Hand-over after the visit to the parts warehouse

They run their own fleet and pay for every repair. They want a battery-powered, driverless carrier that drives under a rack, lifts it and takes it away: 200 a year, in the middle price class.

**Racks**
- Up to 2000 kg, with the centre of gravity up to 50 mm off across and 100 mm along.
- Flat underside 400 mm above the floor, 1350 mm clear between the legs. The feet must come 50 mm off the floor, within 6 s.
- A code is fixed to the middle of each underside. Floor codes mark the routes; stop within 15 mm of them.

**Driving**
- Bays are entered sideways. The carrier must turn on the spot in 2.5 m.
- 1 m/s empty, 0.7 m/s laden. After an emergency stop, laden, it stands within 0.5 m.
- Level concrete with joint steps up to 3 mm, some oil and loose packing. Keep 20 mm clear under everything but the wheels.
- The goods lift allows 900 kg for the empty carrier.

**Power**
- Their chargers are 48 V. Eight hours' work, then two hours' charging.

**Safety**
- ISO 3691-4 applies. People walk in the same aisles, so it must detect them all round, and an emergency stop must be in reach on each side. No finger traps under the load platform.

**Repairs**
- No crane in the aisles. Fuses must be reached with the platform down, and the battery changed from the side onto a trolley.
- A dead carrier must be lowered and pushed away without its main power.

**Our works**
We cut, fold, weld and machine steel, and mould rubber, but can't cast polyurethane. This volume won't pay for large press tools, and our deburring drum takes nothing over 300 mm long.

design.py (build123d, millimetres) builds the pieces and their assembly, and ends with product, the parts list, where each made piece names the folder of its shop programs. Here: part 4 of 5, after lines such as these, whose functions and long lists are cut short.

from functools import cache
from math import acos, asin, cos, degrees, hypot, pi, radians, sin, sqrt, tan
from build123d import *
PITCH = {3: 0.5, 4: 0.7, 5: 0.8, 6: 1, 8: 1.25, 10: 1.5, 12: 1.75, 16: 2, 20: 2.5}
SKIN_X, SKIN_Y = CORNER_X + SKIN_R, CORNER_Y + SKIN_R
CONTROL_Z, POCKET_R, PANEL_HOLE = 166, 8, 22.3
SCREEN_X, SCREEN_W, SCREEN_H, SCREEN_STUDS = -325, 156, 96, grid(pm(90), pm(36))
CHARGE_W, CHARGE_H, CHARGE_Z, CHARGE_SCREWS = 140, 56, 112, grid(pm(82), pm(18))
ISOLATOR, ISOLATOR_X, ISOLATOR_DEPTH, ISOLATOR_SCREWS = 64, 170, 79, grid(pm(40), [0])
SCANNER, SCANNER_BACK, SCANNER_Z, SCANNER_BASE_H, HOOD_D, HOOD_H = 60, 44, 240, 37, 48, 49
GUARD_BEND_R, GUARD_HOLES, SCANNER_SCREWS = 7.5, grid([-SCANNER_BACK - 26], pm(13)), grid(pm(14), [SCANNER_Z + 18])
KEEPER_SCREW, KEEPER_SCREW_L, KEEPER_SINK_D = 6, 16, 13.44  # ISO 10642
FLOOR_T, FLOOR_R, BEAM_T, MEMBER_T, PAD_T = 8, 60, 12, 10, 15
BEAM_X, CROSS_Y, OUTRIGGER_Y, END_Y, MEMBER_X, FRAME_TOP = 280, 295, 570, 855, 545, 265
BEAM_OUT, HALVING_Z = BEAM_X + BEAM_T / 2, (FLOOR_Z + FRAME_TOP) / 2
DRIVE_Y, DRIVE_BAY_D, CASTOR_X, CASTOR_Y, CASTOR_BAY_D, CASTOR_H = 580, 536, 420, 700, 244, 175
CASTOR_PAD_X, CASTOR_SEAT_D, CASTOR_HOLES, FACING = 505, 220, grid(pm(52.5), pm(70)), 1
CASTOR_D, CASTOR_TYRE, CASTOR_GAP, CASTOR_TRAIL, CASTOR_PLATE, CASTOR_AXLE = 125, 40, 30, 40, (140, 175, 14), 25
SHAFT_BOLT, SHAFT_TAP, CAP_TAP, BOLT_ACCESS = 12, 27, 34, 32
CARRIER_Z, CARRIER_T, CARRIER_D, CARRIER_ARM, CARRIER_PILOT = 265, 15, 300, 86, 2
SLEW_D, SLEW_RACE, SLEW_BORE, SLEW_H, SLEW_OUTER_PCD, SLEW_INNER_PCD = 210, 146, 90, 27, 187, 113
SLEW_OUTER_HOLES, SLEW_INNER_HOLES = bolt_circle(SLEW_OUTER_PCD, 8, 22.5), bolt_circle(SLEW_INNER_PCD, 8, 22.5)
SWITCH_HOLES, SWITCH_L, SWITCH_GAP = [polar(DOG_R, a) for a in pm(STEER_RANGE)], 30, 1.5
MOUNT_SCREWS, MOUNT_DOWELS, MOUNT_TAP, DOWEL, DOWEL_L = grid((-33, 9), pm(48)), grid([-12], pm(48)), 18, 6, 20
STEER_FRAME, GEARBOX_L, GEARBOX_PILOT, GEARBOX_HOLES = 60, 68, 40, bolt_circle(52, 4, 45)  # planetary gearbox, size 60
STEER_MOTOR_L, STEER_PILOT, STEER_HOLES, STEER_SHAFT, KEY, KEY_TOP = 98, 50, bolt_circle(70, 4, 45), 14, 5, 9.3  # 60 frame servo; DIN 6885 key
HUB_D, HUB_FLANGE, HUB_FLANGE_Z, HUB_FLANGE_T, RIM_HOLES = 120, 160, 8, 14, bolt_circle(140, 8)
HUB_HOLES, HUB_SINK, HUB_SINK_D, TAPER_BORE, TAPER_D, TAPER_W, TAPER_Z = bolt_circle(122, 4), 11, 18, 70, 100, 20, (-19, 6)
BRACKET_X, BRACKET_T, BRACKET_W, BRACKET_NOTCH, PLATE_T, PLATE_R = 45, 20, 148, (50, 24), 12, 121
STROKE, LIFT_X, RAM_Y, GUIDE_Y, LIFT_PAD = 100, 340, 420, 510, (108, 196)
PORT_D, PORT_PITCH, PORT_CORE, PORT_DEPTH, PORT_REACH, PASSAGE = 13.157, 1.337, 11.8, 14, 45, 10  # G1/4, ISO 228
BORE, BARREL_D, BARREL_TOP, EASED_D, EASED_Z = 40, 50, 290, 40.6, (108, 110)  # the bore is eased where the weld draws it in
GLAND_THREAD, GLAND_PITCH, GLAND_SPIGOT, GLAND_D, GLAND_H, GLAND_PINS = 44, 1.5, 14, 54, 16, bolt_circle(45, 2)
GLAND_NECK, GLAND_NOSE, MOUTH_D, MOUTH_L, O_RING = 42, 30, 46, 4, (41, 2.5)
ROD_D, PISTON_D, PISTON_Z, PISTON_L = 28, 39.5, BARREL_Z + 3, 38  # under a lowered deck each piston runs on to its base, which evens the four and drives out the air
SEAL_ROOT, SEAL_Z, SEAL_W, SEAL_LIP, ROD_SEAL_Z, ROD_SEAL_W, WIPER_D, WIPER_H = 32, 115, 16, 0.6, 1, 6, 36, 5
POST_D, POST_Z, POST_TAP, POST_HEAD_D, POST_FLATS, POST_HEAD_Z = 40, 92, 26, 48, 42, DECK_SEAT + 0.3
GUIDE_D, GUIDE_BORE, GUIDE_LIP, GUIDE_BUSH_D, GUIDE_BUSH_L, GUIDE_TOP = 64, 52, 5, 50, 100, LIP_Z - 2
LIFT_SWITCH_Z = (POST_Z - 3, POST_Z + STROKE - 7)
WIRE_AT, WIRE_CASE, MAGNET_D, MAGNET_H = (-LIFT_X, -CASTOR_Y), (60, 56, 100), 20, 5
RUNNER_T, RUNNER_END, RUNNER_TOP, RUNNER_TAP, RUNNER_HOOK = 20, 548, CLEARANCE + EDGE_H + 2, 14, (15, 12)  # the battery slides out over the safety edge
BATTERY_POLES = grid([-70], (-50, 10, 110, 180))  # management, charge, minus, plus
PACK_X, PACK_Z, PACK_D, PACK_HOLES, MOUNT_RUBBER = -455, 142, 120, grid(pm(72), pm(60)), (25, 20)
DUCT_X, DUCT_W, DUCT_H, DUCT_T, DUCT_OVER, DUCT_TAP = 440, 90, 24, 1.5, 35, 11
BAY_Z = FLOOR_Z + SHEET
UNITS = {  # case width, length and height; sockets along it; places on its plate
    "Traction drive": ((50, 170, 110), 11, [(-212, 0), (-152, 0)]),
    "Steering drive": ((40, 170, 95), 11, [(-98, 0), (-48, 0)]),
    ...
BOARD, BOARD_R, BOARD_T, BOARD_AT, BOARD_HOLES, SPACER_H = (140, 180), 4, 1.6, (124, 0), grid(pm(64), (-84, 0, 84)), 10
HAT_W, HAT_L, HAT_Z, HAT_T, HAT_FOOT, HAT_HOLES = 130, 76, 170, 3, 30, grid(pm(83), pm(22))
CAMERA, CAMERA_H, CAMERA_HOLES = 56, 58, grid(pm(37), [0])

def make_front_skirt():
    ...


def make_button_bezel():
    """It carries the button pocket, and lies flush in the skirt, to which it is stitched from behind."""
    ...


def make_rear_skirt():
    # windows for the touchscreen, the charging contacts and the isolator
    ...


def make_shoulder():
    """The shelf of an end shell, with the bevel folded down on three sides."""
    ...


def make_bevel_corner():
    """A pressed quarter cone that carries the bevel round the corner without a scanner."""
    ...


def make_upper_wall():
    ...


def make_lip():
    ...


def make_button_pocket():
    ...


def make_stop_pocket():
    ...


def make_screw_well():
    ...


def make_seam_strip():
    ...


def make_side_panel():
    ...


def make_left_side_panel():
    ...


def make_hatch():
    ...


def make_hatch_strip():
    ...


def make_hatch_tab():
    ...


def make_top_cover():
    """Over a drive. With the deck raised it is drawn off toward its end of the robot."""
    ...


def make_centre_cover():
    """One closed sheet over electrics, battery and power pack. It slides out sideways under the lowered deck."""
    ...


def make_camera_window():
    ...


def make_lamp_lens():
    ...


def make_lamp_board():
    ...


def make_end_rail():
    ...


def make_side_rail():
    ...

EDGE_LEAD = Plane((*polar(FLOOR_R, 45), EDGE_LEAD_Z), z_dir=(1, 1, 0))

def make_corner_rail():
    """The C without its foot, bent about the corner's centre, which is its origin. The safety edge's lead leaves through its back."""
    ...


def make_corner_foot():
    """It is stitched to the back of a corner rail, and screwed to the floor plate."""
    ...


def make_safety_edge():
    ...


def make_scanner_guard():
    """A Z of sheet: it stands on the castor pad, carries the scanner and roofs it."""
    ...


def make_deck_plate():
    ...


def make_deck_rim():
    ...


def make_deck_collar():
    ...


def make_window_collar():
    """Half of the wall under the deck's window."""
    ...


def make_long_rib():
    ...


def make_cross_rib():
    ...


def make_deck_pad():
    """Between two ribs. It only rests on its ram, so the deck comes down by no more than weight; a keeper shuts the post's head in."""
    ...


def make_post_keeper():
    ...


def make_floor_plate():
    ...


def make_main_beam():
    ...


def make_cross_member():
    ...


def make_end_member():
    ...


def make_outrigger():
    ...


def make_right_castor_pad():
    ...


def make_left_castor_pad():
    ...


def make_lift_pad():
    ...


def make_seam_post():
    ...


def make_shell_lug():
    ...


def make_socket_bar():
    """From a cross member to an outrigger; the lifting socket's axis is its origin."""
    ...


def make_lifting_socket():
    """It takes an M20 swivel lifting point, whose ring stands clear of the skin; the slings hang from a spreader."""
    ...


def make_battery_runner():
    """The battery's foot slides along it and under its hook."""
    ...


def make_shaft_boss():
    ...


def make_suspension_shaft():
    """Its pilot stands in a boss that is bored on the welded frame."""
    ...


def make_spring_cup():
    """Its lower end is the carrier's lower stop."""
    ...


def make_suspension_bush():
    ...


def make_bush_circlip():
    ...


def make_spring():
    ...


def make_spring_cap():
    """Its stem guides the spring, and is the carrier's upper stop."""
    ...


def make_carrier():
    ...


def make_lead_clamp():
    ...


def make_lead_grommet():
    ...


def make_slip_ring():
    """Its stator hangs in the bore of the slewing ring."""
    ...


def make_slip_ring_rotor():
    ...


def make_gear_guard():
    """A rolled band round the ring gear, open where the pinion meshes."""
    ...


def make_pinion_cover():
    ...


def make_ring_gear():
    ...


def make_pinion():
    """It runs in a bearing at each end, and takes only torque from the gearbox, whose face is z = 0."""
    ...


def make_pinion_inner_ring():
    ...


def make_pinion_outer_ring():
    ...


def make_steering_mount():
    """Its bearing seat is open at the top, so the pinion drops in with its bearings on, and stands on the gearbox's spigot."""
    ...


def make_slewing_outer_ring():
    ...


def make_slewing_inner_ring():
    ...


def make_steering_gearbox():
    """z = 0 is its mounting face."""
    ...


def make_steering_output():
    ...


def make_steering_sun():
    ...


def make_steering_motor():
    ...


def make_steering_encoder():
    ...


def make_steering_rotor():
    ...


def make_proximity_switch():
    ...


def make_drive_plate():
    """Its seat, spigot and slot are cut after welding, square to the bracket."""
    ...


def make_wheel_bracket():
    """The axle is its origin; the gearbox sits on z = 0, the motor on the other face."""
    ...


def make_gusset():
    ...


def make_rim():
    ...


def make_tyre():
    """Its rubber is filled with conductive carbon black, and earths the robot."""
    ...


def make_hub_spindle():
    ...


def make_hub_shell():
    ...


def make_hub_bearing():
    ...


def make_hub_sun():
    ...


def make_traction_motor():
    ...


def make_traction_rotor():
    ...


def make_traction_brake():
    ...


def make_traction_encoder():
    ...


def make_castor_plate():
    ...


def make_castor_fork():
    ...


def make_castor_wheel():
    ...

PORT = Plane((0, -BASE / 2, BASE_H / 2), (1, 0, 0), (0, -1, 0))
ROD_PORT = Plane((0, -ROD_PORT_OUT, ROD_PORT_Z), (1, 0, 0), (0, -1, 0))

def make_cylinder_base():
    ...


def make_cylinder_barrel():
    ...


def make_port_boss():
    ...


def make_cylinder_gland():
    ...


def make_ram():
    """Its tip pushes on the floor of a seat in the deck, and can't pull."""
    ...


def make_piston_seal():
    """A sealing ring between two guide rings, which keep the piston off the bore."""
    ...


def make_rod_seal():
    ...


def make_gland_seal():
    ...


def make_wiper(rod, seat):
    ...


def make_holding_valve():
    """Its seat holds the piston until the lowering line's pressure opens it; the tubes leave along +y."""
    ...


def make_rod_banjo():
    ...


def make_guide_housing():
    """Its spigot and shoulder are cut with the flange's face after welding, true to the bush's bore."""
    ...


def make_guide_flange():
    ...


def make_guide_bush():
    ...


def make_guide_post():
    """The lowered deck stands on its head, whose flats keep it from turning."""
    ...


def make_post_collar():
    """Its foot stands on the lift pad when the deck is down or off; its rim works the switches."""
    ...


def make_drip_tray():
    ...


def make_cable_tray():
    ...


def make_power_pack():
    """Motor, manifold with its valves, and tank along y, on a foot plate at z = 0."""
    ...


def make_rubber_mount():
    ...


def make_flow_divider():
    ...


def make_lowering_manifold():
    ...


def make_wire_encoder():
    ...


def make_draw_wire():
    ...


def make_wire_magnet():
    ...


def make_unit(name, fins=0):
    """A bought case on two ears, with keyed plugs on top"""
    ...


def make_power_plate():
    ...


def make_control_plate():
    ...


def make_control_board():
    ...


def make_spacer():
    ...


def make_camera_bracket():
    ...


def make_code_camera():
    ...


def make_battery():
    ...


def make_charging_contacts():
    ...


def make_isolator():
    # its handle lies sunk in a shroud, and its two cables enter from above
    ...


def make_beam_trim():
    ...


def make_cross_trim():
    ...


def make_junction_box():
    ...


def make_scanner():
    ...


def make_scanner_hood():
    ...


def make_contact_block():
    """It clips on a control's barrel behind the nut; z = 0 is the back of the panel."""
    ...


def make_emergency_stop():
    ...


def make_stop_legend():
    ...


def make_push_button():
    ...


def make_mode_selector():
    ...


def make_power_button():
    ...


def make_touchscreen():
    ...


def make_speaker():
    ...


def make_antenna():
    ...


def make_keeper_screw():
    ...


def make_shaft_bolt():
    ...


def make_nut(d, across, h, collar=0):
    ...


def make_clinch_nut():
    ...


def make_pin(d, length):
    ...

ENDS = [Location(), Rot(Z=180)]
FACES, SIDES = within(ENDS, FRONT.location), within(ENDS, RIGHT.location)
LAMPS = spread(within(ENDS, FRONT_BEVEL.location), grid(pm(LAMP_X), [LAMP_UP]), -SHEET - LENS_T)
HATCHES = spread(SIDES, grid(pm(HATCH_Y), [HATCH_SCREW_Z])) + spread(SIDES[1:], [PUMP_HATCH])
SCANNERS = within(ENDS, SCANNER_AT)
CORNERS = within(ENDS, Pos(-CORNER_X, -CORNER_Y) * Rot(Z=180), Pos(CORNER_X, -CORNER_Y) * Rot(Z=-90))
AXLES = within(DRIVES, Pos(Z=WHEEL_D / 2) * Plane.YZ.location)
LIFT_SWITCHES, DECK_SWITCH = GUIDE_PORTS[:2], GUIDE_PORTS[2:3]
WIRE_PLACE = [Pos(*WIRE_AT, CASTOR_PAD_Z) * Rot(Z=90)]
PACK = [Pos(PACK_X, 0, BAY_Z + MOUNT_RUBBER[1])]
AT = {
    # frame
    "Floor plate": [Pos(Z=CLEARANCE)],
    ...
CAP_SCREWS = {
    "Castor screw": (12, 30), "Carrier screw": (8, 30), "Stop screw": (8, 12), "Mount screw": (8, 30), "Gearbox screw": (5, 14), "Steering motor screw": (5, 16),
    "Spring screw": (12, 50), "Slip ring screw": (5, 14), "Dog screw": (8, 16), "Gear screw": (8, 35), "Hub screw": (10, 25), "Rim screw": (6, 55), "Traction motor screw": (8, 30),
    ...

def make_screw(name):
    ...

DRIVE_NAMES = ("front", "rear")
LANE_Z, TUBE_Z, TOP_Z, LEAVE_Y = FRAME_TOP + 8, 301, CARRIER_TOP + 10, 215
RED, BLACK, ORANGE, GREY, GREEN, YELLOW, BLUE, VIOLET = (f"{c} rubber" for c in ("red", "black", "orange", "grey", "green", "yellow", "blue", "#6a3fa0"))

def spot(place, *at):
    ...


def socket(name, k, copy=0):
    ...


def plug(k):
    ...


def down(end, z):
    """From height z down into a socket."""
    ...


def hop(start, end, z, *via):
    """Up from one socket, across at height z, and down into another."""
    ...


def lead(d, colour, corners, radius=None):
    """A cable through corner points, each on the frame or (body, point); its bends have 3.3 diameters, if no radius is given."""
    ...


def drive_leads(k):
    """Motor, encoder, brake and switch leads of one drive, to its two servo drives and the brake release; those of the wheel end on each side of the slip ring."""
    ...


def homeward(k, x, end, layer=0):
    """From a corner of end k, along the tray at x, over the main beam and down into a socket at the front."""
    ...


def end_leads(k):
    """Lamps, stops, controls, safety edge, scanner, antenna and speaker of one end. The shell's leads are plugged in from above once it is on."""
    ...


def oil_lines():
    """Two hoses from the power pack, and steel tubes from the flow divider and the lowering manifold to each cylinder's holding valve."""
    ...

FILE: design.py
def wiring():
    pole = lambda k, x=-15: spot(AT["Battery"][0], BATTERY_POLES[k][0] + x, BATTERY_POLES[k][1], LANE_Z + 3 - RUNNER_TOP)
    minus, plus = (lambda k: socket("Distribution block", k)), (lambda k: socket("Fuse block", k))
    pack = lambda x, y, z: spot(PACK[0], x, y, PACK_Z - BAY_Z - MOUNT_RUBBER[1] + z)
    rear = lambda *points: [spot(ENDS[1], *p) for p in points]
    servos = [(name, k) for name in ("Traction drive", "Steering drive") for k in (0, 1)]

    def isolator_cable(x, low, lane, z, end):
        """From the isolator, in between the main beam and the way of the shell's emergency stop, along the rear left tray and down into a socket."""
        y, inner = -END_Y - MEMBER_T / 2 - 14, BEAM_OUT + 20
        tray = rear((x, y, CHARGE_Z + ISOLATOR / 2), (x, y, low), (inner, y, low), (inner, -790, low), (lane, -720, low), (lane, -640, LANE_Z + 3), (lane, -330, LANE_Z + 3), (lane, -end.Y, z))
        return lead(10, RED, tray + down(end, z))

    leads = [
        # 48 V
        lead(10, RED, [pole(3), *down(socket("Fuse holder", 0), LANE_Z + 3)]),
        lead(10, BLACK, [pole(2), *down(minus(3), LANE_Z + 3)]),
        isolator_cable(ISOLATOR_X + 14, 212, DUCT_X - 32, LANE_Z + 3, socket("Fuse holder", 1)),
        isolator_cable(ISOLATOR_X - 14, 228, DUCT_X - 16, LANE_Z + 12, socket("Contactor", 0, 1)),
        lead(10, RED, hop(socket("Contactor", 2, 1), socket("Contactor", 0, 0), 215)),
        lead(10, RED, hop(socket("Contactor", 2, 0), plus(3), 172)),
        lead(4, RED, hop(socket("Contactor", 0, 0), socket("Precharge relay", 0), 150)),
        lead(4, RED, hop(socket("Precharge relay", 2), plus(6), 186)),
        lead(4, RED, hop(socket("Contactor", 0, 1), socket("Converter", 3), 156)),
        lead(4, BLACK, hop(minus(6), socket("Converter", 2), 158)),
        *[lead(8 if n < 2 else 5, colour, hop(block_(pin), socket(name, end, k), 208 + 10 * n + end)) for n, ((name, k), pin) in enumerate(zip(servos, (5, 4, 2, 1))) for colour, block_, end in ((BLACK, minus, 7), (RED, plus, 8))],
        *[lead(7, colour, hop(pack(0, y, 82), block_(0), LANE_Z + 18, (-235, y), (x, 85))) for colour, block_, x, y in ((BLACK, minus, -125, -155), (RED, plus, -138, -140))],
        *[lead(6, GREY, hop(socket("Traction drive", 2, k), socket("Brake resistor", k), 250 + 7 * k, (-110, -70 - 8 * k))) for k in (0, 1)],
        lead(14, ORANGE, rear((0, -885, CHARGE_Z + CHARGE_H / 2), (0, -885, 238), (-DUCT_X - 30, -885, 238), (-DUCT_X - 30, -740, 238), (-DUCT_X - 30, -640, LANE_Z + 3), (-DUCT_X - 30, -BATTERY_POLES[1][1], LANE_Z + 3)) + [pole(1, 25)]),
        # 24 V
        lead(6, RED, hop(socket("Converter", 0), socket("Breaker block", 7), 140, (222, 170))),
        lead(6, RED, hop(socket("Breaker block", 0), plug(15), 165, (215, 0))),
        *[lead(5, RED, hop(socket("Breaker block", 2 + n), socket(name, 9, k), 202 + 6 * n)) for n, (name, k) in enumerate(servos)],
        lead(5, RED, hop(socket("Breaker block", 1), socket("Safety controller", 12), 195, (110, 0))),
        lead(5, RED, hop(plug(0), socket("Computer", 0), 182)),
        lead(5, RED, hop(plug(1), socket("Network switch", 0), 175)),
        lead(4, RED, hop(socket("Breaker block", 6), socket("Brake release", 0), 146, (176, 243), (166, 40), (-100, 40))),
        *[lead(5, GREY, hop(socket("Traction drive", 3, k), socket("Brake release", 5 - 3 * k), 194, (socket("Traction drive", 3, k).X - 18, 120))) for k in (0, 1)],
        # data
        lead(5, VIOLET, hop(plug(2), socket("Computer", 1), 190)),
        lead(5, VIOLET, hop(plug(7), socket(*servos[3][:1], 4, 1), 200, (70, 50))),
        *[lead(5, VIOLET, hop(socket(a[0], 5, a[1]), socket(b[0], 4, b[1]), 198)) for a, b in zip(servos[:0:-1], servos[-2::-1])],
        lead(5, VIOLET, [pole(0), *down(plug(12), LANE_Z + 3)]),
        lead(6, GREEN, hop(socket("Network switch", 1), socket("Computer", 2), 205)),
        lead(6, GREEN, hop(socket("Network switch", 2), socket("Safety controller", 0), 182)),
        lead(6, GREEN, [spot(AT["Code camera"][0], 0, -CAMERA / 2 - 12, 24), *down(socket("Network switch", 3), HAT_Z + 24)]),
        lead(6, GREEN, [spot(AT["Code camera"][1], 0, -CAMERA / 2 - 12, 24), Vector(0, -62, HAT_Z - HAT_T - 24), Vector(0, -62, 186), *down(socket("Network switch", 4), 186)]),
        lead(7, GREEN, rear((SCREEN_X - 60, 32 - SKIN_Y, CONTROL_Z), (SCREEN_X - 60, -880, CONTROL_Z), (-DUCT_X - 14, -880, 225), (-DUCT_X - 14, -740, 225)) + homeward(1, -DUCT_X - 14, socket("Computer", 7))),
        # stop circuit
        *[lead(4, YELLOW, hop(socket("Safety controller", 7 + n), socket(name, 6, k), 240 + 5 * n, (-80 - 6 * n, 0))) for n, (name, k) in enumerate(servos)],
        *[lead(4, YELLOW, hop(socket("Safety controller", 5 + k), socket("Contactor", 1, k), 232 + 5 * k, (76 + 6 * k, -70))) for k in (0, 1)],
        *[lead(5, GREEN, hop(socket("Safety controller", 13 + n), socket(name, 10, k), 214 + 6 * n, (-84 - 6 * n, -20))) for n, (name, k) in enumerate(servos)],
        lead(4, YELLOW, [spot(DECK_SWITCH[0], 0, 0, z) for z in (SWITCH_L, SWITCH_L + 24)] + [Vector(LIFT_X + 80, -GUIDE_Y, 220), Vector(LIFT_X + 46, -GUIDE_Y, 245), Vector(LIFT_X + 46, -GUIDE_Y, LANE_Z)]
             + homeward(0, LIFT_X + 46, socket("Safety controller", 17))[1:]),
        lead(4, YELLOW, hop(socket("Safety controller", 11), plug(6), 176)),
        lead(4, YELLOW, hop(socket("Safety controller", 19), socket("Brake release", 1), 172)),
        lead(4, GREY, hop(plug(14), socket("Precharge relay", 1), 178, (120, -20))),
        # lift
        lead(4, GREY, hop(pack(0, -122, 82), plug(9), LANE_Z)),
        lead(4, GREY, hop(pack(-25, 0, 95), plug(10), LANE_Z, (-400, -66), (-235, -66))),
        lead(4, BLACK, down(spot(WIRE_PLACE[0], 20, 0, WIRE_CASE[2] - 28), 286)[::-1] + [Vector(-DUCT_X - 14, -CASTOR_Y + 20, 286)] + homeward(0, -DUCT_X - 14, plug(13))),
        *[lead(4, BLACK, [spot(at, 0, 0, SWITCH_L), spot(at, 0, 0, 62 + 8 * k), Vector(-400 - 8 * k, -330, 170 + 10 * k), Vector(-400 - 8 * k, -228, 170 + 10 * k), Vector(-240, -215, 170 + 10 * k), *down(plug((3, 8)[k]), 170 + 10 * k)]) for k, at in enumerate(LIFT_SWITCHES)],
    ]
    return leads + oil_lines() + [c for k in (0, 1) for c in drive_leads(k) + end_leads(k)]


# ---------------------------------------------------------------- helpers of the product's lists
def each(*names):
    return [f"{name}-{k + 1}" for name in names for k in range(len(AT[name]))]


def share(k, count, *names):
    """The copies that belong to the k-th of count like assemblies."""
    return [copy for name in names for copy in each(name)[k * len(AT[name]) // count:(k + 1) * len(AT[name]) // count]]


def place_of(copy):
    name, _, number = copy.rpartition("-")
    return AT[name][int(number) - 1]


def nearest(copy, name):
    return min(each(name), key=lambda other: (place_of(other).position - place_of(copy).position).length)


def way_of(place, sign=1):
    return [round(sign * v, 4) for v in place.z_axis.direction]


def put(copies, way=(0, 0, 1), travel=320):
    return {"put": [copies] if isinstance(copies, str) else copies, "from": list(way), "travel": travel}


def drive_in(copies, travel=70, sign=1):
    """Steps for pieces that come along their own z, as screws do."""
    ways = {tuple(way_of(place_of(c), sign)): [] for c in copies}
    for c in copies:
        ways[tuple(way_of(place_of(c), sign))].append(c)
    return [put(group, way, travel) for way, group in ways.items()]


def one_by_one(copies, way=(0, 0, 1), travel=320):
    return [put(c, way, travel) for c in copies]


def group(name, first, *steps):
    return {"group": name, "steps": [{"put": first}, *[s for step in steps for s in (step if isinstance(step, list) else [step])]]}


def pairs(firsts, seconds, kind):
    """Joins the copies of two lists, the shorter of which is shared out evenly."""
    count = max(len(firsts), len(seconds))
    return [[firsts[k * len(firsts) // count], seconds[k * len(seconds) // count], kind] for k in range(count)]


def thread(d, start, end, male=False, pitch=None):
    return {"male": male, "d": d, "pitch": pitch or PITCH[d], "from": list(start), "to": list(end)}


def taps(d, at, z0, z1):
    return [thread(d, (x, y, z0), (x, y, z1)) for x, y in at]


def made(name, material, finish, **more):
    return {name: {"folder": name.lower().replace(" ", "_"), "material": material, "finish": finish, **more}}


def made_of(material, finish, *names):
    return {key: value for name in names for key, value in made(name, material, finish).items()}


def bought(what, finish, grams, material="steel", **more):
    return {"bought": what, "finish": finish, "grams": grams, "material": material, **more}


def drive_steps(k):
    mine, out = (lambda *names: share(k, 2, *names)), way_of(AXLES[k])
    back, below, name = [-v for v in out], (0, 0, -1), DRIVE_NAMES[k]
    lower, upper = (mine("Pinion inner ring", "Pinion outer ring")[n::2] for n in (0, 1))
    return [
        group(f"{name} wheel", mine("Rim"), {"put": mine("Tyre"), "in_place": "poured"}),
        group(f"{name} carrier", mine("Carrier"), put(mine("Spring cup"), travel=230), put(mine("Gear guard"), below, 220),
              put(mine("Suspension bush")[1::2], below, 150), put(mine("Suspension bush")[::2], below, 90), put(mine("Bush circlip"), below, 20), drive_in(mine("Stop screw"))),
        group(f"{name} pinion", mine("Pinion"), put(upper, travel=20), put(lower, below, 20)),  # each bearing is pressed on by its inner ring, with the pinion on the anvil
        group(f"{name} steering gear", mine("Steering mount"), put(mine("Mount dowel"), travel=30), put(mine("Steering gearbox", "Steering output", "Steering sun"), below, 60), drive_in(mine("Gearbox screw")),
              put(f"@{name} pinion", travel=60), drive_in(mine("Pinion cover"), 20), drive_in(mine("Pinion cover screw")),
              put(mine("Steering motor", "Steering rotor", "Steering encoder"), below, 60), drive_in(mine("Steering motor screw"), 110)),
        group(f"{name} drive", mine("Drive plate"), put(mine("Wheel bracket"), below, 60), put(mine("Gusset"), below, 200),
              put(mine("Ring gear"), travel=40), put(mine("Slewing outer ring", "Slewing inner ring"), travel=40), drive_in(mine("Gear screw"), 220), drive_in(mine("Dog screw")),
              put(f"@{name} carrier", travel=220), drive_in(mine("Carrier screw")), put(mine("Slip ring", "Slip ring rotor"), travel=90), drive_in(mine("Slip ring screw")),
              put(mine("Hub spindle", "Hub shell", "Hub sun", "Hub bearing"), back, 180), drive_in(mine("Hub screw")), put(f"@{name} wheel", back, 180), drive_in(mine("Rim screw"), 130),
              put(mine("Traction motor", "Traction rotor", "Traction brake", "Traction encoder"), out, 110), drive_in(mine("Traction motor screw"), 220),
              put(f"@{name} steering gear", below, 260), drive_in(mine("Mount screw")),
              put(mine("Steering switch"), travel=40), put(mine("Switch nut"), travel=40), put(mine("Lead clamp"), travel=40), drive_in(mine("Clamp screw"))),
        put(f"@{name} drive"),
    ]


def cylinder_steps(k):
    mine, below = (lambda *names: share(k, 4, *names)), (0, 0, -1)
    switches = [(each("Lift switch"), each("Lift switch nut")[:2]), (each("Deck switch"), each("Lift switch nut")[2:]), (), ()][k]
    return [
        group(f"ram {k + 1}", mine("Ram"), put(mine("Piston seal"), below, 40)),
        group(f"gland {k + 1}", mine("Cylinder gland"), put(mine("Rod seal"), travel=20), put(mine("Wiper"), travel=20), put(mine("Gland seal"), below, 40)),
        group(f"cylinder {k + 1}", mine("Cylinder base"), put(mine("Cylinder barrel"), travel=20), put(mine("Port boss"), way_of(AT["Rod banjo"][k]), 20),
              put(f"@ram {k + 1}", travel=200), put(f"@gland {k + 1}", travel=100), drive_in(mine("Holding valve", "Rod banjo"), 30)),
        group(f"guide {k + 1}", mine("Guide flange"), put(mine("Guide housing"), travel=30), put(mine("Guide bush"), travel=120), put(mine("Guide wiper"), travel=20), *[drive_in(copies, 40) for copies in switches]),
        put(f"@cylinder {k + 1}"), put(mine("Post collar")), put(f"@guide {k + 1}"),
    ]


def shell_steps(k):
    mine, name, below = (lambda *names: share(k, 2, *names)), DRIVE_NAMES[k], (0, 0, -1)
    inward = lambda *names: drive_in(mine(*names), 60, -1)
    controls = [drive_in(each("Power button", "Mode selector", "Push button")), drive_in(each("Button nut"), 40), drive_in(each("Button contacts", "Mode contacts"), 30, -1)]
    screen = [drive_in(each("Screen stud"), 20, -1), drive_in(each("Touchscreen"), 40, -1), drive_in(each("Screen nut"), 40)]
    lamps = [group(f"lamp {n + 1}", share(n, 4, "Lamp lens"), drive_in(share(n, 4, "Lamp board"), 20, -1), drive_in(share(n, 4, "Lamp screw"), 20)) for n in (2 * k, 2 * k + 1)]
    return [
        *lamps,
        group(f"{name} shell", each(("Front skirt", "Rear skirt")[k]), inward("Stop pocket"), inward("Screw well"), drive_in(share(k, 4, "Seam strip"), 30, -1),
              [step for piece in ("Button bezel", "Button pocket") for step in drive_in(each(piece), 60, -1) if k == 0],
              put(mine("Shoulder"), travel=40), put(mine("Bevel corner"), travel=40), put(mine("Upper wall"), travel=40), put(mine("Lip"), travel=40), put(mine("Lip nut"), below, 20),
              drive_in(mine("Stop legend")), drive_in(mine("Emergency stop"), 100), drive_in(mine("Stop nut"), 40), inward("Stop contacts"), *(screen if k else controls), inward("Antenna"),
              [put(f"@lamp {n + 1}", way_of(LAMPS[n], -1), 25) for n in (2 * k, 2 * k + 1)]),
        put(f"@{name} shell"),
    ]


PANELS = (("Side panel-1", each("Hatch tab")[:4]), ("Left side panel-1", each("Hatch tab")[4:]))


def panel_steps(k):
    mine, name, (panel, hatch_tabs) = (lambda *names: share(k, 2, *names)), ("right", "left")[k], PANELS[k]
    return [
        group(f"{name} panel", [panel], drive_in(share(2 + k, 4, "Seam strip") + hatch_tabs, 30, -1), put(mine("Panel nut"), (0, 0, -1), 20),
              drive_in(mine("Speaker stud"), 20, -1), drive_in(mine("Speaker"), 30, -1), drive_in(mine("Speaker nut"), 40)),
        put(f"@{name} panel", way_of(SIDES[k]), 150),
    ]


def assembly_order():
    below = (0, 0, -1)
    screws = lambda *names: drive_in(each(*names), 280)
    return [
        {"put": each("Floor plate")}, put(each("Main beam")), put(each("Cross member")), put(each("End member")), put(each("Shaft boss")), put(each("Lift pad")), put(each("Outrigger")),
        *drive_in(each("Seam post"), 40), put(each("Shell lug", "Socket bar", "Battery runner")), *drive_in(each("Lifting socket")), put(each("Right castor pad", "Left castor pad")),
        *[put(share(k, 4, "Castor plate", "Castor fork", "Castor wheel"), below, 200) for k in range(4)], *screws("Castor screw"),
        put(each("Suspension shaft")), *drive_in(each("Shaft bolt")),
        *drive_steps(0), *drive_steps(1), put(each("Spring")), put(each("Spring cap")), *screws("Spring screw"),
        *[step for k in range(4) for step in cylinder_steps(k)], *screws("Cylinder screw", "Guide screw"),
        put(each("Drip tray")), put(each("Rubber mount")), put(each("Power pack")), put(each("Flow divider", "Lowering manifold")), *screws("Pack screw", "Divider screw"), *drive_in(each("Lead grommet"), 20, -1),
        put(each("Power plate", "Control plate")), *screws("Plate screw"), put(each(*UNITS)), *screws("Unit screw"), put(each("Spacer")), put(each("Control board")), *screws("Board screw"),
        group("cameras", each("Camera bracket"), put("Code camera-1", travel=30), put("Code camera-2", below, 130), drive_in(each("Camera screw")), drive_in(each("Camera nut"), 130)),
        put("@cameras"), put(each("Wire encoder", "Draw wire")), put(each("Wire magnet")), *screws("Bracket screw", "Encoder screw"), put(each("Cable tray")), *screws("Tray screw"),
        put(each("Beam trim", "Cross trim"), travel=60), *drive_in(each("Junction box", "Charging contacts", "Isolator"), 100), *drive_in(each("Junction screw", "Contact screw", "Isolator screw"), 100),
        *[step for k in (0, 1) for step in (group(f"scanner {k + 1}", share(k, 2, "Scanner guard"), put(share(k, 2, "Scanner", "Scanner hood"), way_of(SCANNERS[k] * Rot(Y=90)), 100), drive_in(share(k, 2, "Scanner screw"))), put(f"@scanner {k + 1}"))],
        *screws("Guard screw"),
        *[put(copy, way_of(place_of(copy) * Rot(Y=90)), 50) for copy in each("End rail", "Side rail")],
        *[step for k, at in enumerate(CORNERS) for step in (group(f"corner {k + 1}", share(k, 4, "Corner rail"), put(share(k, 4, "Corner foot"), travel=30)), put(f"@corner {k + 1}", way_of(at * EDGE_LEAD.location), 60))],
        *screws("Rail screw"),
        *[put(copy, way_of(FACES[k]), 980) for k, copy in enumerate(each("Safety edge"))], put(each("Battery"), way_of(SIDES[0])), *screws("Battery screw"),
        *shell_steps(0), *shell_steps(1), *panel_steps(0), *panel_steps(1), *drive_in(each("Well screw", "Seam screw")),
        *[step for k, at in enumerate(HATCHES) for step in (group(f"hatch {k + 1}", share(k, len(HATCHES), "Hatch"), drive_in(share(k, len(HATCHES), "Hatch strip"), 20, -1)), put(f"@hatch {k + 1}", way_of(at), 70))], *drive_in(each("Hatch screw")),
        put(each("Top cover"), travel=80), group("centre cover", each("Centre cover"), put(each("Window nut"), below, 20)), put("@centre cover", travel=80),
        put(each("Camera window"), travel=30), *drive_in(each("Cover screw", "Window screw")),
        group("deck", each("Deck plate"), put(each("Long rib", "Deck collar"), below, 60), put(each("Cross rib"), below, 60), put(each("Deck pad"), below, 60),
              one_by_one(each("Deck rim", "Window collar"), below, 60), put(each("Guide post"), below, 60), put(each("Post keeper"), below, 280), drive_in(each("Keeper screw"))),
        put("@deck"), *drive_in(each("Collar screw")),
    ]


if __name__ == "__main__":
    assembly = Compound(children=[
        *[at * make_floor_plate() for at in AT["Floor plate"]],  # Floor plate
        *[at * make_main_beam() for at in AT["Main beam"]],  # Main beam
        *[at * make_cross_member() for at in AT["Cross member"]],  # Cross member
        *[at * make_end_member() for at in AT["End member"]],  # End member
        *[at * make_outrigger() for at in AT["Outrigger"]],  # Outrigger
        *[at * make_right_castor_pad() for at in AT["Right castor pad"]],  # Right castor pad
        *[at * make_left_castor_pad() for at in AT["Left castor pad"]],  # Left castor pad
        *[at * make_lift_pad() for at in AT["Lift pad"]],  # Lift pad
        *[at * make_seam_post() for at in AT["Seam post"]],  # Seam post
        *[at * make_shell_lug() for at in AT["Shell lug"]],  # Shell lug
        *[at * make_socket_bar() for at in AT["Socket bar"]],  # Socket bar
        *[at * make_lifting_socket() for at in AT["Lifting socket"]],  # Lifting socket
        *[at * make_battery_runner() for at in AT["Battery runner"]],  # Battery runner
        *[at * make_shaft_boss() for at in AT["Shaft boss"]],  # Shaft boss
        *[at * make_castor_plate() for at in AT["Castor plate"]],  # Castor plate
        *[at * make_castor_fork() for at in AT["Castor fork"]],  # Castor fork
        *[at * make_castor_wheel() for at in AT["Castor wheel"]],  # Castor wheel
        *[at * make_screw("Castor screw") for at in AT["Castor screw"]],  # Castor screw
        *[at * make_suspension_shaft() for at in AT["Suspension shaft"]],  # Suspension shaft
        *[at * make_shaft_bolt() for at in AT["Shaft bolt"]],  # Shaft bolt
        *[at * make_spring() for at in AT["Spring"]],  # Spring
        *[at * make_spring_cap() for at in AT["Spring cap"]],  # Spring cap
        *[at * make_screw("Spring screw") for at in AT["Spring screw"]],  # Spring screw
        *[at * make_carrier() for at in AT["Carrier"]],  # Carrier
        *[at * make_spring_cup() for at in AT["Spring cup"]],  # Spring cup
        *[at * make_suspension_bush() for at in AT["Suspension bush"]],  # Suspension bush
        *[at * make_bush_circlip() for at in AT["Bush circlip"]],  # Bush circlip
        *[at * make_slip_ring() for at in AT["Slip ring"]],  # Slip ring
        *[at * make_slip_ring_rotor() for at in AT["Slip ring rotor"]],  # Slip ring rotor
        *[at * make_screw("Slip ring screw") for at in AT["Slip ring screw"]],  # Slip ring screw
        *[at * make_lead_clamp() for at in AT["Lead clamp"]],  # Lead clamp
        *[at * make_screw("Clamp screw") for at in AT["Clamp screw"]],  # Clamp screw
        *[at * make_slewing_inner_ring() for at in AT["Slewing inner ring"]],  # Slewing inner ring
        *[at * make_slewing_outer_ring() for at in AT["Slewing outer ring"]],  # Slewing outer ring
        *[at * make_screw("Carrier screw") for at in AT["Carrier screw"]],  # Carrier screw
        *[at * make_screw("Stop screw") for at in AT["Stop screw"]],  # Stop screw
        *[at * make_proximity_switch() for at in AT["Steering switch"]],  # Steering switch
        *[at * make_nut(8, 13, 4) for at in AT["Switch nut"]],  # Switch nut
        *[at * make_steering_mount() for at in AT["Steering mount"]],  # Steering mount
        *[at * make_pin(DOWEL, DOWEL_L) for at in AT["Mount dowel"]],  # Mount dowel
        *[at * make_screw("Mount screw") for at in AT["Mount screw"]],  # Mount screw
        *[at * make_steering_gearbox() for at in AT["Steering gearbox"]],  # Steering gearbox
        *[at * make_steering_output() for at in AT["Steering output"]],  # Steering output
        *[at * make_steering_sun() for at in AT["Steering sun"]],  # Steering sun
        *[at * make_screw("Gearbox screw") for at in AT["Gearbox screw"]],  # Gearbox screw
        *[at * make_steering_motor() for at in AT["Steering motor"]],  # Steering motor
        *[at * make_steering_rotor() for at in AT["Steering rotor"]],  # Steering rotor
        *[at * make_steering_encoder() for at in AT["Steering encoder"]],  # Steering encoder
        *[at * make_screw("Steering motor screw") for at in AT["Steering motor screw"]],  # Steering motor screw
        *[at * make_pinion() for at in AT["Pinion"]],  # Pinion
        *[at * make_pinion_inner_ring() for at in AT["Pinion inner ring"]],  # Pinion inner ring
        *[at * make_pinion_outer_ring() for at in AT["Pinion outer ring"]],  # Pinion outer ring
        *[at * make_pinion_cover() for at in AT["Pinion cover"]],  # Pinion cover
        *[at * make_screw("Pinion cover screw") for at in AT["Pinion cover screw"]],  # Pinion cover screw
        *[at * make_gear_guard() for at in AT["Gear guard"]],  # Gear guard
        *[at * make_ring_gear() for at in AT["Ring gear"]],  # Ring gear
        *[at * make_screw("Dog screw") for at in AT["Dog screw"]],  # Dog screw
        *[at * make_screw("Gear screw") for at in AT["Gear screw"]],  # Gear screw
        *[at * make_drive_plate() for at in AT["Drive plate"]],  # Drive plate
        *[at * make_wheel_bracket() for at in AT["Wheel bracket"]],  # Wheel bracket
        *[at * make_gusset() for at in AT["Gusset"]],  # Gusset
        *[at * make_hub_spindle() for at in AT["Hub spindle"]],  # Hub spindle
        *[at * make_hub_shell() for at in AT["Hub shell"]],  # Hub shell
        *[at * make_hub_sun() for at in AT["Hub sun"]],  # Hub sun
        *[at * make_hub_bearing() for at in AT["Hub bearing"]],  # Hub bearing
        *[at * make_screw("Hub screw") for at in AT["Hub screw"]],  # Hub screw
        *[at * make_rim() for at in AT["Rim"]],  # Rim
        *[at * make_tyre() for at in AT["Tyre"]],  # Tyre
        *[at * make_screw("Rim screw") for at in AT["Rim screw"]],  # Rim screw
        *[at * make_traction_motor() for at in AT["Traction motor"]],  # Traction motor
        *[at * make_traction_rotor() for at in AT["Traction rotor"]],  # Traction rotor
        *[at * make_traction_brake() for at in AT["Traction brake"]],  # Traction brake
        *[at * make_traction_encoder() for at in AT["Traction encoder"]],  # Traction encoder
        *[at * make_screw("Traction motor screw") for at in AT["Traction motor screw"]],  # Traction motor screw
        *[at * make_cylinder_base() for at in AT["Cylinder base"]],  # Cylinder base
        *[at * make_cylinder_barrel() for at in AT["Cylinder barrel"]],  # Cylinder barrel
        *[at * make_port_boss() for at in AT["Port boss"]],  # Port boss

        *[at * make_cylinder_gland() for at in AT["Cylinder gland"]],  # Cylinder gland
        *[at * make_gland_seal() for at in AT["Gland seal"]],  # Gland seal
        *[at * make_rod_seal() for at in AT["Rod seal"]],  # Rod seal
        *[at * make_wiper(ROD_D, WIPER_D) for at in AT["Wiper"]],  # Wiper
        *[at * make_ram() for at in AT["Ram"]],  # Ram
        *[at * make_piston_seal() for at in AT["Piston seal"]],  # Piston seal
        *[at * make_holding_valve() for at in AT["Holding valve"]],  # Holding valve
        *[at * make_rod_banjo() for at in AT["Rod banjo"]],  # Rod banjo
        *[at * make_screw("Cylinder screw") for at in AT["Cylinder screw"]],  # Cylinder screw
        *[at * make_guide_housing() for at in AT["Guide housing"]],  # Guide housing
        *[at * make_guide_flange() for at in AT["Guide flange"]],  # Guide flange
        *[at * make_guide_bush() for at in AT["Guide bush"]],  # Guide bush
        *[at * make_wiper(POST_D, GUIDE_BUSH_D) for at in AT["Guide wiper"]],  # Guide wiper
        *[at * make_screw("Guide screw") for at in AT["Guide screw"]],  # Guide screw
        *[at * make_guide_post() for at in AT["Guide post"]],  # Guide post
        *[at * make_post_collar() for at in AT["Post collar"]],  # Post collar
        *[at * make_screw("Collar screw") for at in AT["Collar screw"]],  # Collar screw
        *[at * make_proximity_switch() for at in AT["Lift switch"]],  # Lift switch
        *[at * make_proximity_switch() for at in AT["Deck switch"]],  # Deck switch
        *[at * make_nut(8, 13, 4) for at in AT["Lift switch nut"]],  # Lift switch nut
        *[at * make_wire_encoder() for at in AT["Wire encoder"]],  # Wire encoder
        *[at * make_draw_wire() for at in AT["Draw wire"]],  # Draw wire
        *[at * make_wire_magnet() for at in AT["Wire magnet"]],  # Wire magnet
        *[at * make_screw("Encoder screw") for at in AT["Encoder screw"]],  # Encoder screw
        *[at * make_drip_tray() for at in AT["Drip tray"]],  # Drip tray
        *[at * make_rubber_mount() for at in AT["Rubber mount"]],  # Rubber mount
        *[at * make_power_pack() for at in AT["Power pack"]],  # Power pack
        *[at * make_screw("Pack screw") for at in AT["Pack screw"]],  # Pack screw
        *[at * make_flow_divider() for at in AT["Flow divider"]],  # Flow divider
        *[at * make_lowering_manifold() for at in AT["Lowering manifold"]],  # Lowering manifold
        *[at * make_screw("Divider screw") for at in AT["Divider screw"]],  # Divider screw
        *[at * make_deck_plate() for at in AT["Deck plate"]],  # Deck plate
        *[at * make_deck_rim() for at in AT["Deck rim"]],  # Deck rim
        *[at * make_deck_collar() for at in AT["Deck collar"]],  # Deck collar
        *[at * make_window_collar() for at in AT["Window collar"]],  # Window collar
        *[at * make_long_rib() for at in AT["Long rib"]],  # Long rib
        *[at * make_cross_rib() for at in AT["Cross rib"]],  # Cross rib
        *[at * make_deck_pad() for at in AT["Deck pad"]],  # Deck pad
        *[at * make_post_keeper() for at in AT["Post keeper"]],  # Post keeper
        *[at * make_keeper_screw() for at in AT["Keeper screw"]],  # Keeper screw
        *[at * make_battery() for at in AT["Battery"]],  # Battery
        *[at * make_screw("Battery screw") for at in AT["Battery screw"]],  # Battery screw
        *[at * make_power_plate() for at in AT["Power plate"]],  # Power plate
        *[at * make_control_plate() for at in AT["Control plate"]],  # Control plate
        *[at * make_screw("Plate screw") for at in AT["Plate screw"]],  # Plate screw
        *[at * make_unit("Traction drive", 7) for at in AT["Traction drive"]],  # Traction drive
        *[at * make_unit("Steering drive", 6) for at in AT["Steering drive"]],  # Steering drive
        *[at * make_unit("Distribution block") for at in AT["Distribution block"]],  # Distribution block
        *[at * make_unit("Fuse block") for at in AT["Fuse block"]],  # Fuse block
        *[at * make_unit("Contactor") for at in AT["Contactor"]],  # Contactor
        *[at * make_unit("Fuse holder") for at in AT["Fuse holder"]],  # Fuse holder
        *[at * make_unit("Precharge relay") for at in AT["Precharge relay"]],  # Precharge relay
        *[at * make_unit("Converter", 3) for at in AT["Converter"]],  # Converter
        *[at * make_unit("Breaker block") for at in AT["Breaker block"]],  # Breaker block
        *[at * make_unit("Computer", 4) for at in AT["Computer"]],  # Computer
        *[at * make_unit("Safety controller") for at in AT["Safety controller"]],  # Safety controller
        *[at * make_unit("Network switch") for at in AT["Network switch"]],  # Network switch
        *[at * make_unit("Brake resistor", 3) for at in AT["Brake resistor"]],  # Brake resistor
        *[at * make_unit("Brake release") for at in AT["Brake release"]],  # Brake release
        *[at * make_screw("Unit screw") for at in AT["Unit screw"]],  # Unit screw
        *[at * make_spacer() for at in AT["Spacer"]],  # Spacer
        *[at * make_control_board() for at in AT["Control board"]],  # Control board
        *[at * make_screw("Board screw") for at in AT["Board screw"]],  # Board screw
        *[at * make_camera_bracket() for at in AT["Camera bracket"]],  # Camera bracket
        *[at * make_screw("Bracket screw") for at in AT["Bracket screw"]],  # Bracket screw
        *[at * make_code_camera() for at in AT["Code camera"]],  # Code camera
        *[at * make_screw("Camera screw") for at in AT["Camera screw"]],  # Camera screw
        *[at * make_nut(4, 7, 3.2, 1.8) for at in AT["Camera nut"]],  # Camera nut
        *[at * make_cable_tray() for at in AT["Cable tray"]],  # Cable tray
        *[at * make_screw("Tray screw") for at in AT["Tray screw"]],  # Tray screw
        *[at * make_beam_trim() for at in AT["Beam trim"]],  # Beam trim
        *[at * make_cross_trim() for at in AT["Cross trim"]],  # Cross trim
        *[at * make_lead_grommet() for at in AT["Lead grommet"]],  # Lead grommet
        *[at * make_junction_box() for at in AT["Junction box"]],  # Junction box
        *[at * make_screw("Junction screw") for at in AT["Junction screw"]],  # Junction screw
        *[at * make_charging_contacts() for at in AT["Charging contacts"]],  # Charging contacts
        *[at * make_screw("Contact screw") for at in AT["Contact screw"]],  # Contact screw
        *[at * make_isolator() for at in AT["Isolator"]],  # Isolator
        *[at * make_screw("Isolator screw") for at in AT["Isolator screw"]],  # Isolator screw
        *[at * make_scanner_guard() for at in AT["Scanner guard"]],  # Scanner guard
        *[at * make_screw("Guard screw") for at in AT["Guard screw"]],  # Guard screw
        *[at * make_scanner() for at in AT["Scanner"]],  # Scanner
        *[at * make_scanner_hood() for at in AT["Scanner hood"]],  # Scanner hood
        *[at * make_screw("Scanner screw") for at in AT["Scanner screw"]],  # Scanner screw
        *[at * make_end_rail() for at in AT["End rail"]],  # End rail
        *[at * make_side_rail() for at in AT["Side rail"]],  # Side rail
        *[at * make_corner_rail() for at in AT["Corner rail"]],  # Corner rail
        *[at * make_corner_foot() for at in AT["Corner foot"]],  # Corner foot
        *[at * make_screw("Rail screw") for at in AT["Rail screw"]],  # Rail screw
        *[at * make_safety_edge() for at in AT["Safety edge"]],  # Safety edge
        *[at * make_front_skirt() for at in AT["Front skirt"]],  # Front skirt
        *[at * make_rear_skirt() for at in AT["Rear skirt"]],  # Rear skirt
        *[at * make_shoulder() for at in AT["Shoulder"]],  # Shoulder
        *[at * make_bevel_corner() for at in AT["Bevel corner"]],  # Bevel corner
        *[at * make_upper_wall() for at in AT["Upper wall"]],  # Upper wall
        *[at * make_lip() for at in AT["Lip"]],  # Lip
        *[at * make_clinch_nut() for at in AT["Lip nut"]],  # Lip nut
        *[at * make_button_bezel() for at in AT["Button bezel"]],  # Button bezel
        *[at * make_button_pocket() for at in AT["Button pocket"]],  # Button pocket
        *[at * make_stop_pocket() for at in AT["Stop pocket"]],  # Stop pocket
        *[at * make_screw_well() for at in AT["Screw well"]],  # Screw well
        *[at * make_screw("Well screw") for at in AT["Well screw"]],  # Well screw
        *[at * make_seam_strip() for at in AT["Seam strip"]],  # Seam strip
        *[at * make_screw("Seam screw") for at in AT["Seam screw"]],  # Seam screw
        *[at * make_side_panel() for at in AT["Side panel"]],  # Side panel
        *[at * make_left_side_panel() for at in AT["Left side panel"]],  # Left side panel
        *[at * make_clinch_nut() for at in AT["Panel nut"]],  # Panel nut
        *[at * make_hatch() for at in AT["Hatch"]],  # Hatch
        *[at * make_hatch_strip() for at in AT["Hatch strip"]],  # Hatch strip
        *[at * make_hatch_tab() for at in AT["Hatch tab"]],  # Hatch tab
        *[at * make_screw("Hatch screw") for at in AT["Hatch screw"]],  # Hatch screw
        *[at * make_top_cover() for at in AT["Top cover"]],  # Top cover
        *[at * make_centre_cover() for at in AT["Centre cover"]],  # Centre cover
        *[at * make_screw("Cover screw") for at in AT["Cover screw"]],  # Cover screw
        *[at * make_clinch_nut() for at in AT["Window nut"]],  # Window nut
        *[at * make_camera_window() for at in AT["Camera window"]],  # Camera window
        *[at * make_screw("Window screw") for at in AT["Window screw"]],  # Window screw
        *[at * make_lamp_lens() for at in AT["Lamp lens"]],  # Lamp lens
        *[at * make_lamp_board() for at in AT["Lamp board"]],  # Lamp board
        *[at * make_screw("Lamp screw") for at in AT["Lamp screw"]],  # Lamp screw
        *[at * make_stop_legend() for at in AT["Stop legend"]],  # Stop legend
        *[at * make_emergency_stop() for at in AT["Emergency stop"]],  # Emergency stop
        *[at * make_nut(22, 27, 5) for at in AT["Stop nut"]],  # Stop nut
        *[at * make_power_button() for at in AT["Power button"]],  # Power button
        *[at * make_mode_selector() for at in AT["Mode selector"]],  # Mode selector
        *[at * make_push_button() for at in AT["Push button"]],  # Push button
        *[at * make_nut(22, 27, 5) for at in AT["Button nut"]],  # Button nut
        *[at * make_contact_block() for at in AT["Stop contacts"]],  # Stop contacts
        *[at * make_contact_block() for at in AT["Button contacts"]],  # Button contacts
        *[at * make_contact_block() for at in AT["Mode contacts"]],  # Mode contacts
        *[at * make_antenna() for at in AT["Antenna"]],  # Antenna
        *[at * make_speaker() for at in AT["Speaker"]],  # Speaker
        *[at * make_pin(4, 12) for at in AT["Speaker stud"]],  # Speaker stud
        *[at * make_nut(4, 7, 3.2, 1.8) for at in AT["Speaker nut"]],  # Speaker nut
        *[at * make_touchscreen() for at in AT["Touchscreen"]],  # Touchscreen
        *[at * make_pin(4, 12) for at in AT["Screen stud"]],  # Screen stud
        *[at * make_nut(4, 7, 3.2, 1.8) for at in AT["Screen nut"]],  # Screen nut
    ])

    ORANGE_COAT, BLACK_COAT, FRAME_COAT, DECK_COAT = "#ff8226 paint", "#2a2a2c paint", "#34363a paint", "#525356 paint"
    S355, S235, DC01 = "structural steel S355", "mild steel S235", "steel DC01"
    CASTOR = "twin-wheel swivel castor 125 mm, polyurethane, 1000 kg, sealed ball races, plate tapped M12"
    SLEWING = "sealed four-point slewing ring bearing 210 x 90 x 31"
    HUB = "planetary hub gearbox 25:1, 160 Nm rated, 320 Nm starting, 480 Nm in an emergency stop, with two taper roller bearings 32914 and lip seal"
    TRACTION = "brushless servo motor 48 V 1.5 kW, 4.8 Nm at 3000 rpm, with 24 V 5 Nm spring brake and SIL 2 safety encoder"
    STEER_BOX = "planetary gearbox size 60, 40:1, 40 Nm rated, 64 Nm peak, keyed shaft"
    STEERING = "brushless servo motor 48 V 400 W, 1.27 Nm at 3000 rpm, with absolute multiturn SIL 2 safety encoder"
    SCAN = "270 degree safety laser scanner 24 V 4 W"
    WIRE = "draw-wire encoder 24 V, 250 mm"
    SLIP = "sealed slip ring 78 mm for steered wheels: 4 rings of 40 A (100 A peak) and 8 gold rings for brake and encoder"
    M8_FINE, BANJO = [thread(8, (0, 0, 0), (0, 0, SWITCH_L - 4), True, 1)], [thread(PORT_D, (0, 0, 0), (0, 0, 2 - PORT_DEPTH), True, PORT_PITCH)]
    SENSOR = bought("inductive proximity switch M8x1, 24 V", "nickel", 12, threads=M8_FINE)
    M22 = [thread(22, (0, 0, 0), (0, 0, -14), True, 1)]
    PANEL_NUT = bought("panel nut M22x1", "black plastic", 3, "PA6", threads=[thread(22, (0, 0, 0), (0, 0, 5), pitch=1)])
    ENDS_OF = list(enumerate(DRIVE_NAMES))

    product = {
        "name": "Heavy-duty underride lifting robot, 2000 kg",
        "yearly": 200,
        "pieces": {
            **made_of(S355, FRAME_COAT, "Floor plate", "Main beam", "Cross member", "End member", "Outrigger", "Right castor pad", "Left castor pad", "Lift pad", "Seam post", "Shell lug", "Shaft boss"),
            **made_of(S355, FRAME_COAT, "Socket bar", "Lifting socket", "Battery runner"),
            **made_of(S355, DECK_COAT, "Deck plate"),
            **made_of(S235, BLACK_COAT, "Deck rim", "Deck collar", "Window collar"),
            **made_of(S355, BLACK_COAT, "Long rib", "Cross rib", "Deck pad"),
            **made_of(S355, "#8e9094 paint", "Scanner guard"),
            **made_of(DC01, ORANGE_COAT, "Front skirt", "Rear skirt", "Shoulder", "Bevel corner", "Upper wall", "Lip", "Button bezel", "Button pocket", "Stop pocket", "Seam strip"),
            **made_of(DC01, ORANGE_COAT, "Side panel", "Left side panel", "Hatch", "Hatch strip"),
            **made_of(S235, ORANGE_COAT, "Screw well", "Hatch tab"),
            **made_of(DC01, "#9a9ca0 paint", "Top cover", "Centre cover"),
            **made_of(DC01, "zinc steel", "Drip tray", "Cable tray", "Camera bracket", "Gear guard", "Pinion cover"),
            **made_of("aluminium 6063-T6", "aluminium", "End rail", "Side rail", "Corner rail"),
            **made_of("aluminium 6061-T6", "aluminium", "Steering mount", "Power plate", "Control plate", "Corner foot"),
            **made_of("acrylic", "#55505a plastic", "Lamp lens"),
            **made_of("acrylic", "clear", "Camera window"),
            **made_of("FR4", "green plastic", "Lamp board", "Control board"),
            **made_of(S355, "zinc steel", "Spring cup", "Drive plate", "Wheel bracket", "Gusset", "Post keeper"),
            **made("Carrier", S355, "zinc steel", threads=[thread(8, (x, y, CARRIER_T), (x, y, 0), pitch=1) for x, y in SWITCH_HOLES]),
            **made_of("spring steel", "#2458a8 paint", "Spring"),
            **made_of("steel C45", "zinc steel", "Spring cap", "Post collar"),
            **made_of("alloy steel 42CrMo4", "blackened steel", "Ring gear", "Pinion"),
            **made_of(S355, "blackened steel", "Rim"),
            **made_of("rubber NBR", "black rubber", "Tyre"),
            **made("Cylinder base", S355, BLACK_COAT, threads=[thread(PORT_D, PORT.origin, PORT.offset(-PORT_DEPTH).origin, pitch=PORT_PITCH)]),
            **made("Cylinder barrel", S355, BLACK_COAT, threads=[thread(GLAND_THREAD, (0, 0, BARREL_TOP - MOUTH_L), (0, 0, BARREL_TOP - GLAND_SPIGOT), pitch=GLAND_PITCH)]),
            **made("Cylinder gland", "phosphor bronze", "bronze", threads=[thread(GLAND_THREAD, (0, 0, -GLAND_SPIGOT), (0, 0, -MOUTH_L), True, GLAND_PITCH)]),
            **made_of("steel C45", "chrome", "Suspension shaft", "Ram", "Guide post"),
            **made("Guide housing", S355, BLACK_COAT, threads=[thread(8, (GUIDE_D / 2, 0, z), (GUIDE_BORE / 2, 0, z), pitch=1) for z in LIFT_SWITCH_Z]),
            **made_of(S355, BLACK_COAT, "Guide flange"),
            "Castor plate": bought(CASTOR, "zinc steel", 3400, threads=taps(12, CASTOR_HOLES, CASTOR_H, CASTOR_H - CASTOR_PLATE[2])),
            "Castor fork": bought(CASTOR, "zinc steel", 3900),
            "Castor wheel": bought(CASTOR, "#b5371c plastic", 2200, "polyurethane"),
            "Slewing outer ring": bought(SLEWING, "steel", 3200, threads=taps(8, SLEW_OUTER_HOLES, 0, SLEW_H - 2)),
            "Slewing inner ring": bought(SLEWING, "steel", 2300, threads=taps(8, SLEW_INNER_HOLES, SLEW_H + 4, 4)),
            "Steering gearbox": bought(STEER_BOX, "blackened steel", 850, threads=taps(5, GEARBOX_HOLES, 0, -10) + taps(5, STEER_HOLES, -GEARBOX_L, 12 - GEARBOX_L)),
            "Steering output": bought(STEER_BOX, "steel", 200),
            "Steering sun": bought(STEER_BOX, "steel", 150),
            "Steering motor": bought(STEERING, "black paint", 950, "aluminium"),
            "Steering rotor": bought(STEERING, "steel", 330),
            "Steering encoder": bought(STEERING, "black plastic", 90, "PA6"),
            "Hub spindle": bought(HUB, "blackened steel", 3400, threads=taps(10, HUB_HOLES, BRACKET_X, 27)),
            "Hub shell": bought(HUB, "blackened steel", 3600, threads=taps(6, RIM_HOLES, HUB_FLANGE_Z, HUB_FLANGE_Z + HUB_FLANGE_T)),
            "Hub sun": bought(HUB, "steel", 470),
            "Hub bearing": bought(HUB, "steel", 480),
            "Traction motor": bought(TRACTION, "black paint", 5200, "aluminium"),
            "Traction rotor": bought(TRACTION, "steel", 2100),
            "Traction brake": bought(TRACTION, "dark grey paint", 1400),
            "Traction encoder": bought(TRACTION, "black plastic", 180, "PA6"),
            "Steering switch": SENSOR,
            "Lift switch": SENSOR,
            "Deck switch": bought("inductive safety switch M8x1, 24 V, with pulsed outputs", "nickel", 14, threads=M8_FINE),
            "Slip ring": bought(SLIP, "black paint", 520, "aluminium"),
            "Slip ring rotor": bought(SLIP, "black plastic", 330, "PA6"),
            "Suspension bush": bought("linear ball bush LM30UU 30 x 45 x 64, sealed and greased", "steel", 250),
            "Bush circlip": bought("circlip for bores DIN 472 45 x 1.75", "blackened steel", 6, "spring steel", flexible=True),
            "Guide bush": bought("graphite-plugged bronze bush 40 x 50 x 100", "bronze", 540, "phosphor bronze"),
            "Guide wiper": bought("cased polyurethane rod wiper 40 x 50 x 5", "blue rubber", 10, "TPU"),
            "Piston seal": bought("double-acting polyurethane piston seal with two guide rings, 40 x 32 x 16", "blue rubber", 9, "TPU"),
            "Rod seal": bought("polyurethane rod seal 28 x 36 x 6", "blue rubber", 3, "TPU"),
            "Wiper": bought("cased polyurethane rod wiper 28 x 36 x 5", "blue rubber", 6, "TPU"),
            "Port boss": bought("weld-on port G1/4, radiused for 50 mm tube", BLACK_COAT, 45, threads=[thread(PORT_D, ROD_PORT.origin, ROD_PORT.offset(-PORT_DEPTH).origin, pitch=PORT_PITCH)]),
            "Holding valve": bought("seated overcentre load-holding valve 9 MPa, pilot ratio 4.5, on a G1/4 banjo bolt, with bleed point, bonded seals and three 8 mm tube fittings", "zinc steel", 900, threads=BANJO),
            "Rod banjo": bought("banjo fitting G1/4 for 8 mm tube, with bonded seals", "zinc steel", 95, threads=BANJO),
            "Power pack": bought("hydraulic power pack 48 V 0.8 kW, 6 l/min gear pump, 2 l tank, filter, check, 7 MPa relief, 24 V 4/2 reversing valve, flow control with 5 MPa relief on the lowering port, "
                                 "and 6 ccm hand pump with a manual changeover valve for lifting and lowering", "dark grey paint", 15000),
            "Rubber mount": bought("rubber mount 25 x 20, M8 stud and M8 socket", "black rubber", 40, threads=[thread(8, (0, 0, 0), (0, 0, -10), True), thread(8, (0, 0, MOUNT_RUBBER[1]), (0, 0, 10))]),
            "Flow divider": bought("four-section gear flow divider, 4 x 0.9 ccm, G1/4, with phasing reliefs", "aluminium", 3600, "aluminium"),
            "Lowering manifold": bought("manifold block G1/4, one inlet and four 8 mm tube fittings", "aluminium", 700, "aluminium"),
            "Wire encoder": bought(WIRE, "aluminium", 450, "aluminium"),
            "Draw wire": bought(WIRE, "stainless steel", 15),
            "Battery": bought("lithium iron phosphate battery 48 V 80 Ah in a steel case, with management board, protection and thermistors", "#2d5f9e paint", 48000),
            "Traction drive": bought("servo drive 48 V, 40 A rated, 100 A peak, with 24 V logic supply, CAN, safe torque off, safe brake output, encoder output and chopper", "black paint", 1100, "aluminium"),
            "Steering drive": bought("servo drive 48 V, 12 A rated, 30 A peak, with 24 V logic supply, CAN, safe torque off, encoder output and limit inputs", "black paint", 700, "aluminium"),
            "Distribution block": bought("power distribution block 160 A, 7 ways", "grey plastic", 220, "PA6"),
            "Fuse block": bought("fused distribution block 160 A 80 V: 2 x 50 A, 30 A, 2 x 15 A and 3 A", "grey plastic", 260, "PA6"),
            "Contactor": bought("DC contactor 200 A, 24 V coil, with mirror contact", "black plastic", 430, "PA6"),
            "Fuse holder": bought("covered holder with 125 A 80 V fuse", "black plastic", 150, "PA6"),
            "Precharge relay": bought("precharge relay 24 V with 47 ohm 50 W resistor", "grey plastic", 120, "PA6"),
            "Isolator": bought("battery isolator switch 48 V 200 A, with a sunk, lockable handle", "red plastic", 320, "PA6"),
            "Converter": bought("isolated DC converter 48 V to 24 V, 240 W, with a 10 A fuse in its supply lead", "aluminium", 480, "aluminium"),
            "Breaker block": bought("electronic circuit breaker 24 V 10 A, seven ways with their returns", "grey plastic", 210, "PA6"),
            "Computer": bought("fanless navigation computer 24 V 35 W, with Wi-Fi, CAN and gyroscope", "dark grey paint", 1900, "aluminium"),
            "Safety controller": bought("two-channel safety controller 24 V 6 W, with safe speed and position monitors for four encoders", "yellow plastic", 650, "PC"),
            "Network switch": bought("five-port Ethernet switch 24 V 4 W, with power over Ethernet", "#27507c paint", 420, "aluminium"),
            "Brake resistor": bought("twin braking resistor 2 x 5 ohm, 200 W", "aluminium", 560, "aluminium"),
            "Brake release": bought("brake release unit 24 V 3 A for two brakes, with its own sealed standby battery, charger, changeover contacts and lock-out input", "grey plastic", 1400, "ABS"),
            "Spacer": bought("hexagon spacer M3 x 10, male and female", "brass", 2, "brass", threads=[thread(3, (0, 0, 0), (0, 0, -5), True), thread(3, (0, 0, SPACER_H), (0, 0, SPACER_H - 6))]),
            "Code camera": bought("code-reading camera with ring light, power over Ethernet, 5 W", "black paint", 280, "aluminium"),
            "Junction box": bought("passive M12 junction box, 16 ports, each pin on a terminal of its own, 60 V", "yellow plastic", 340, "PA6"),
            "Charging contacts": bought("two-pole charging contact block 48 V 60 A", "#4a3a28 plastic", 1100, "PA6"),
            "Scanner": bought(SCAN, "#1ba6e8 paint", 190, "aluminium", threads=[thread(4, (-SCANNER_BACK, y, z - SCANNER_Z), (8 - SCANNER_BACK, y, z - SCANNER_Z)) for y, z in SCANNER_SCREWS]),
            "Scanner hood": bought(SCAN, "black plastic", 60, "PC"),
            "Safety edge": bought("pressure-sensitive safety edge 28 x 20, made to length, 8k2", "#333335 rubber", 1640, "rubber EPDM"),
            "Emergency stop": bought("emergency stop button 22 mm, 40 mm head", "#c8283c plastic", 40, "PA6", threads=M22),
            "Stop legend": bought("emergency stop backing disc 66 mm", "#d8cf4a plastic", 4, "PVC"),
            "Power button": bought("latching power button 22 mm", "black plastic", 25, "PA6", threads=M22),
            "Mode selector": bought("selector switch 22 mm, 24 V", "black plastic", 35, "PA6", threads=M22),
            "Push button": bought("push button 22 mm, 24 V", "#38383a plastic", 30, "PA6", threads=M22),
            "Stop nut": PANEL_NUT,
            "Button nut": PANEL_NUT,
            "Stop contacts": bought("clip-on holder for 22 mm controls, with two positive-break contact blocks, 24 V", "grey plastic", 30, "PA6"),
            "Button contacts": bought("clip-on holder for 22 mm controls, with one make contact block, 60 V", "grey plastic", 20, "PA6"),
            "Mode contacts": bought("clip-on holder for 22 mm controls, with one make and one positive-break contact block, 24 V", "grey plastic", 30, "PA6"),
            "Antenna": bought("self-adhesive flush Wi-Fi antenna", "#ff8226 plastic", 25, "ABS"),
            "Speaker": bought("loudspeaker 76 mm, 8 ohm 5 W", "black plastic", 140),
            "Touchscreen": bought("7 inch touchscreen 24 V 6 W", "black plastic", 550, "ABS"),
            "Lead clamp": bought("three-way cable clamp for 5, 12 and 7 mm", "black plastic", 18, "PA6"),
            "Lead grommet": bought("grommet for a 32 mm hole", "black rubber", 8, "rubber EPDM"),
            "Beam trim": bought("self-gripping edge trim for 12 mm, cut to length", "black rubber", 22, "rubber EPDM"),
            "Cross trim": bought("self-gripping edge trim for 10 mm, cut to length", "black rubber", 30, "rubber EPDM"),
            "Wire magnet": {"bought": f"MAGNET {MAGNET_D}x{MAGNET_H}"},
            "Gland seal": {"bought": f"ORING {O_RING[0]}x{O_RING[1]}", "material": "rubber NBR"},
            **{name: {"bought": "BEARING 6805"} for name in ("Pinion inner ring", "Pinion outer ring")},
            "Shaft bolt": {"bought": f"ISO4017 M{SHAFT_BOLT}x{2 * PAD_T}"},
            "Keeper screw": {"bought": f"ISO10642 M{KEEPER_SCREW}x{KEEPER_SCREW_L}"},
            "Mount dowel": {"bought": f"ISO2338 {DOWEL}x{DOWEL_L}"},
            **{name: {"bought": "ISO4035 M8x1"} for name in ("Switch nut", "Lift switch nut")},
            **{name: {"bought": "ISO10511 M4"} for name in ("Camera nut", "Speaker nut", "Screen nut")},
            **{name: {"bought": "CLINCH M5"} for name in ("Lip nut", "Panel nut", "Window nut")},
            **{name: {"bought": "STUD M4x12", "finish": ORANGE_COAT} for name in ("Speaker stud", "Screen stud")},
            **{name: {"bought": f"ISO4762 M{d}x{length}"} for name, (d, length) in CAP_SCREWS.items()},
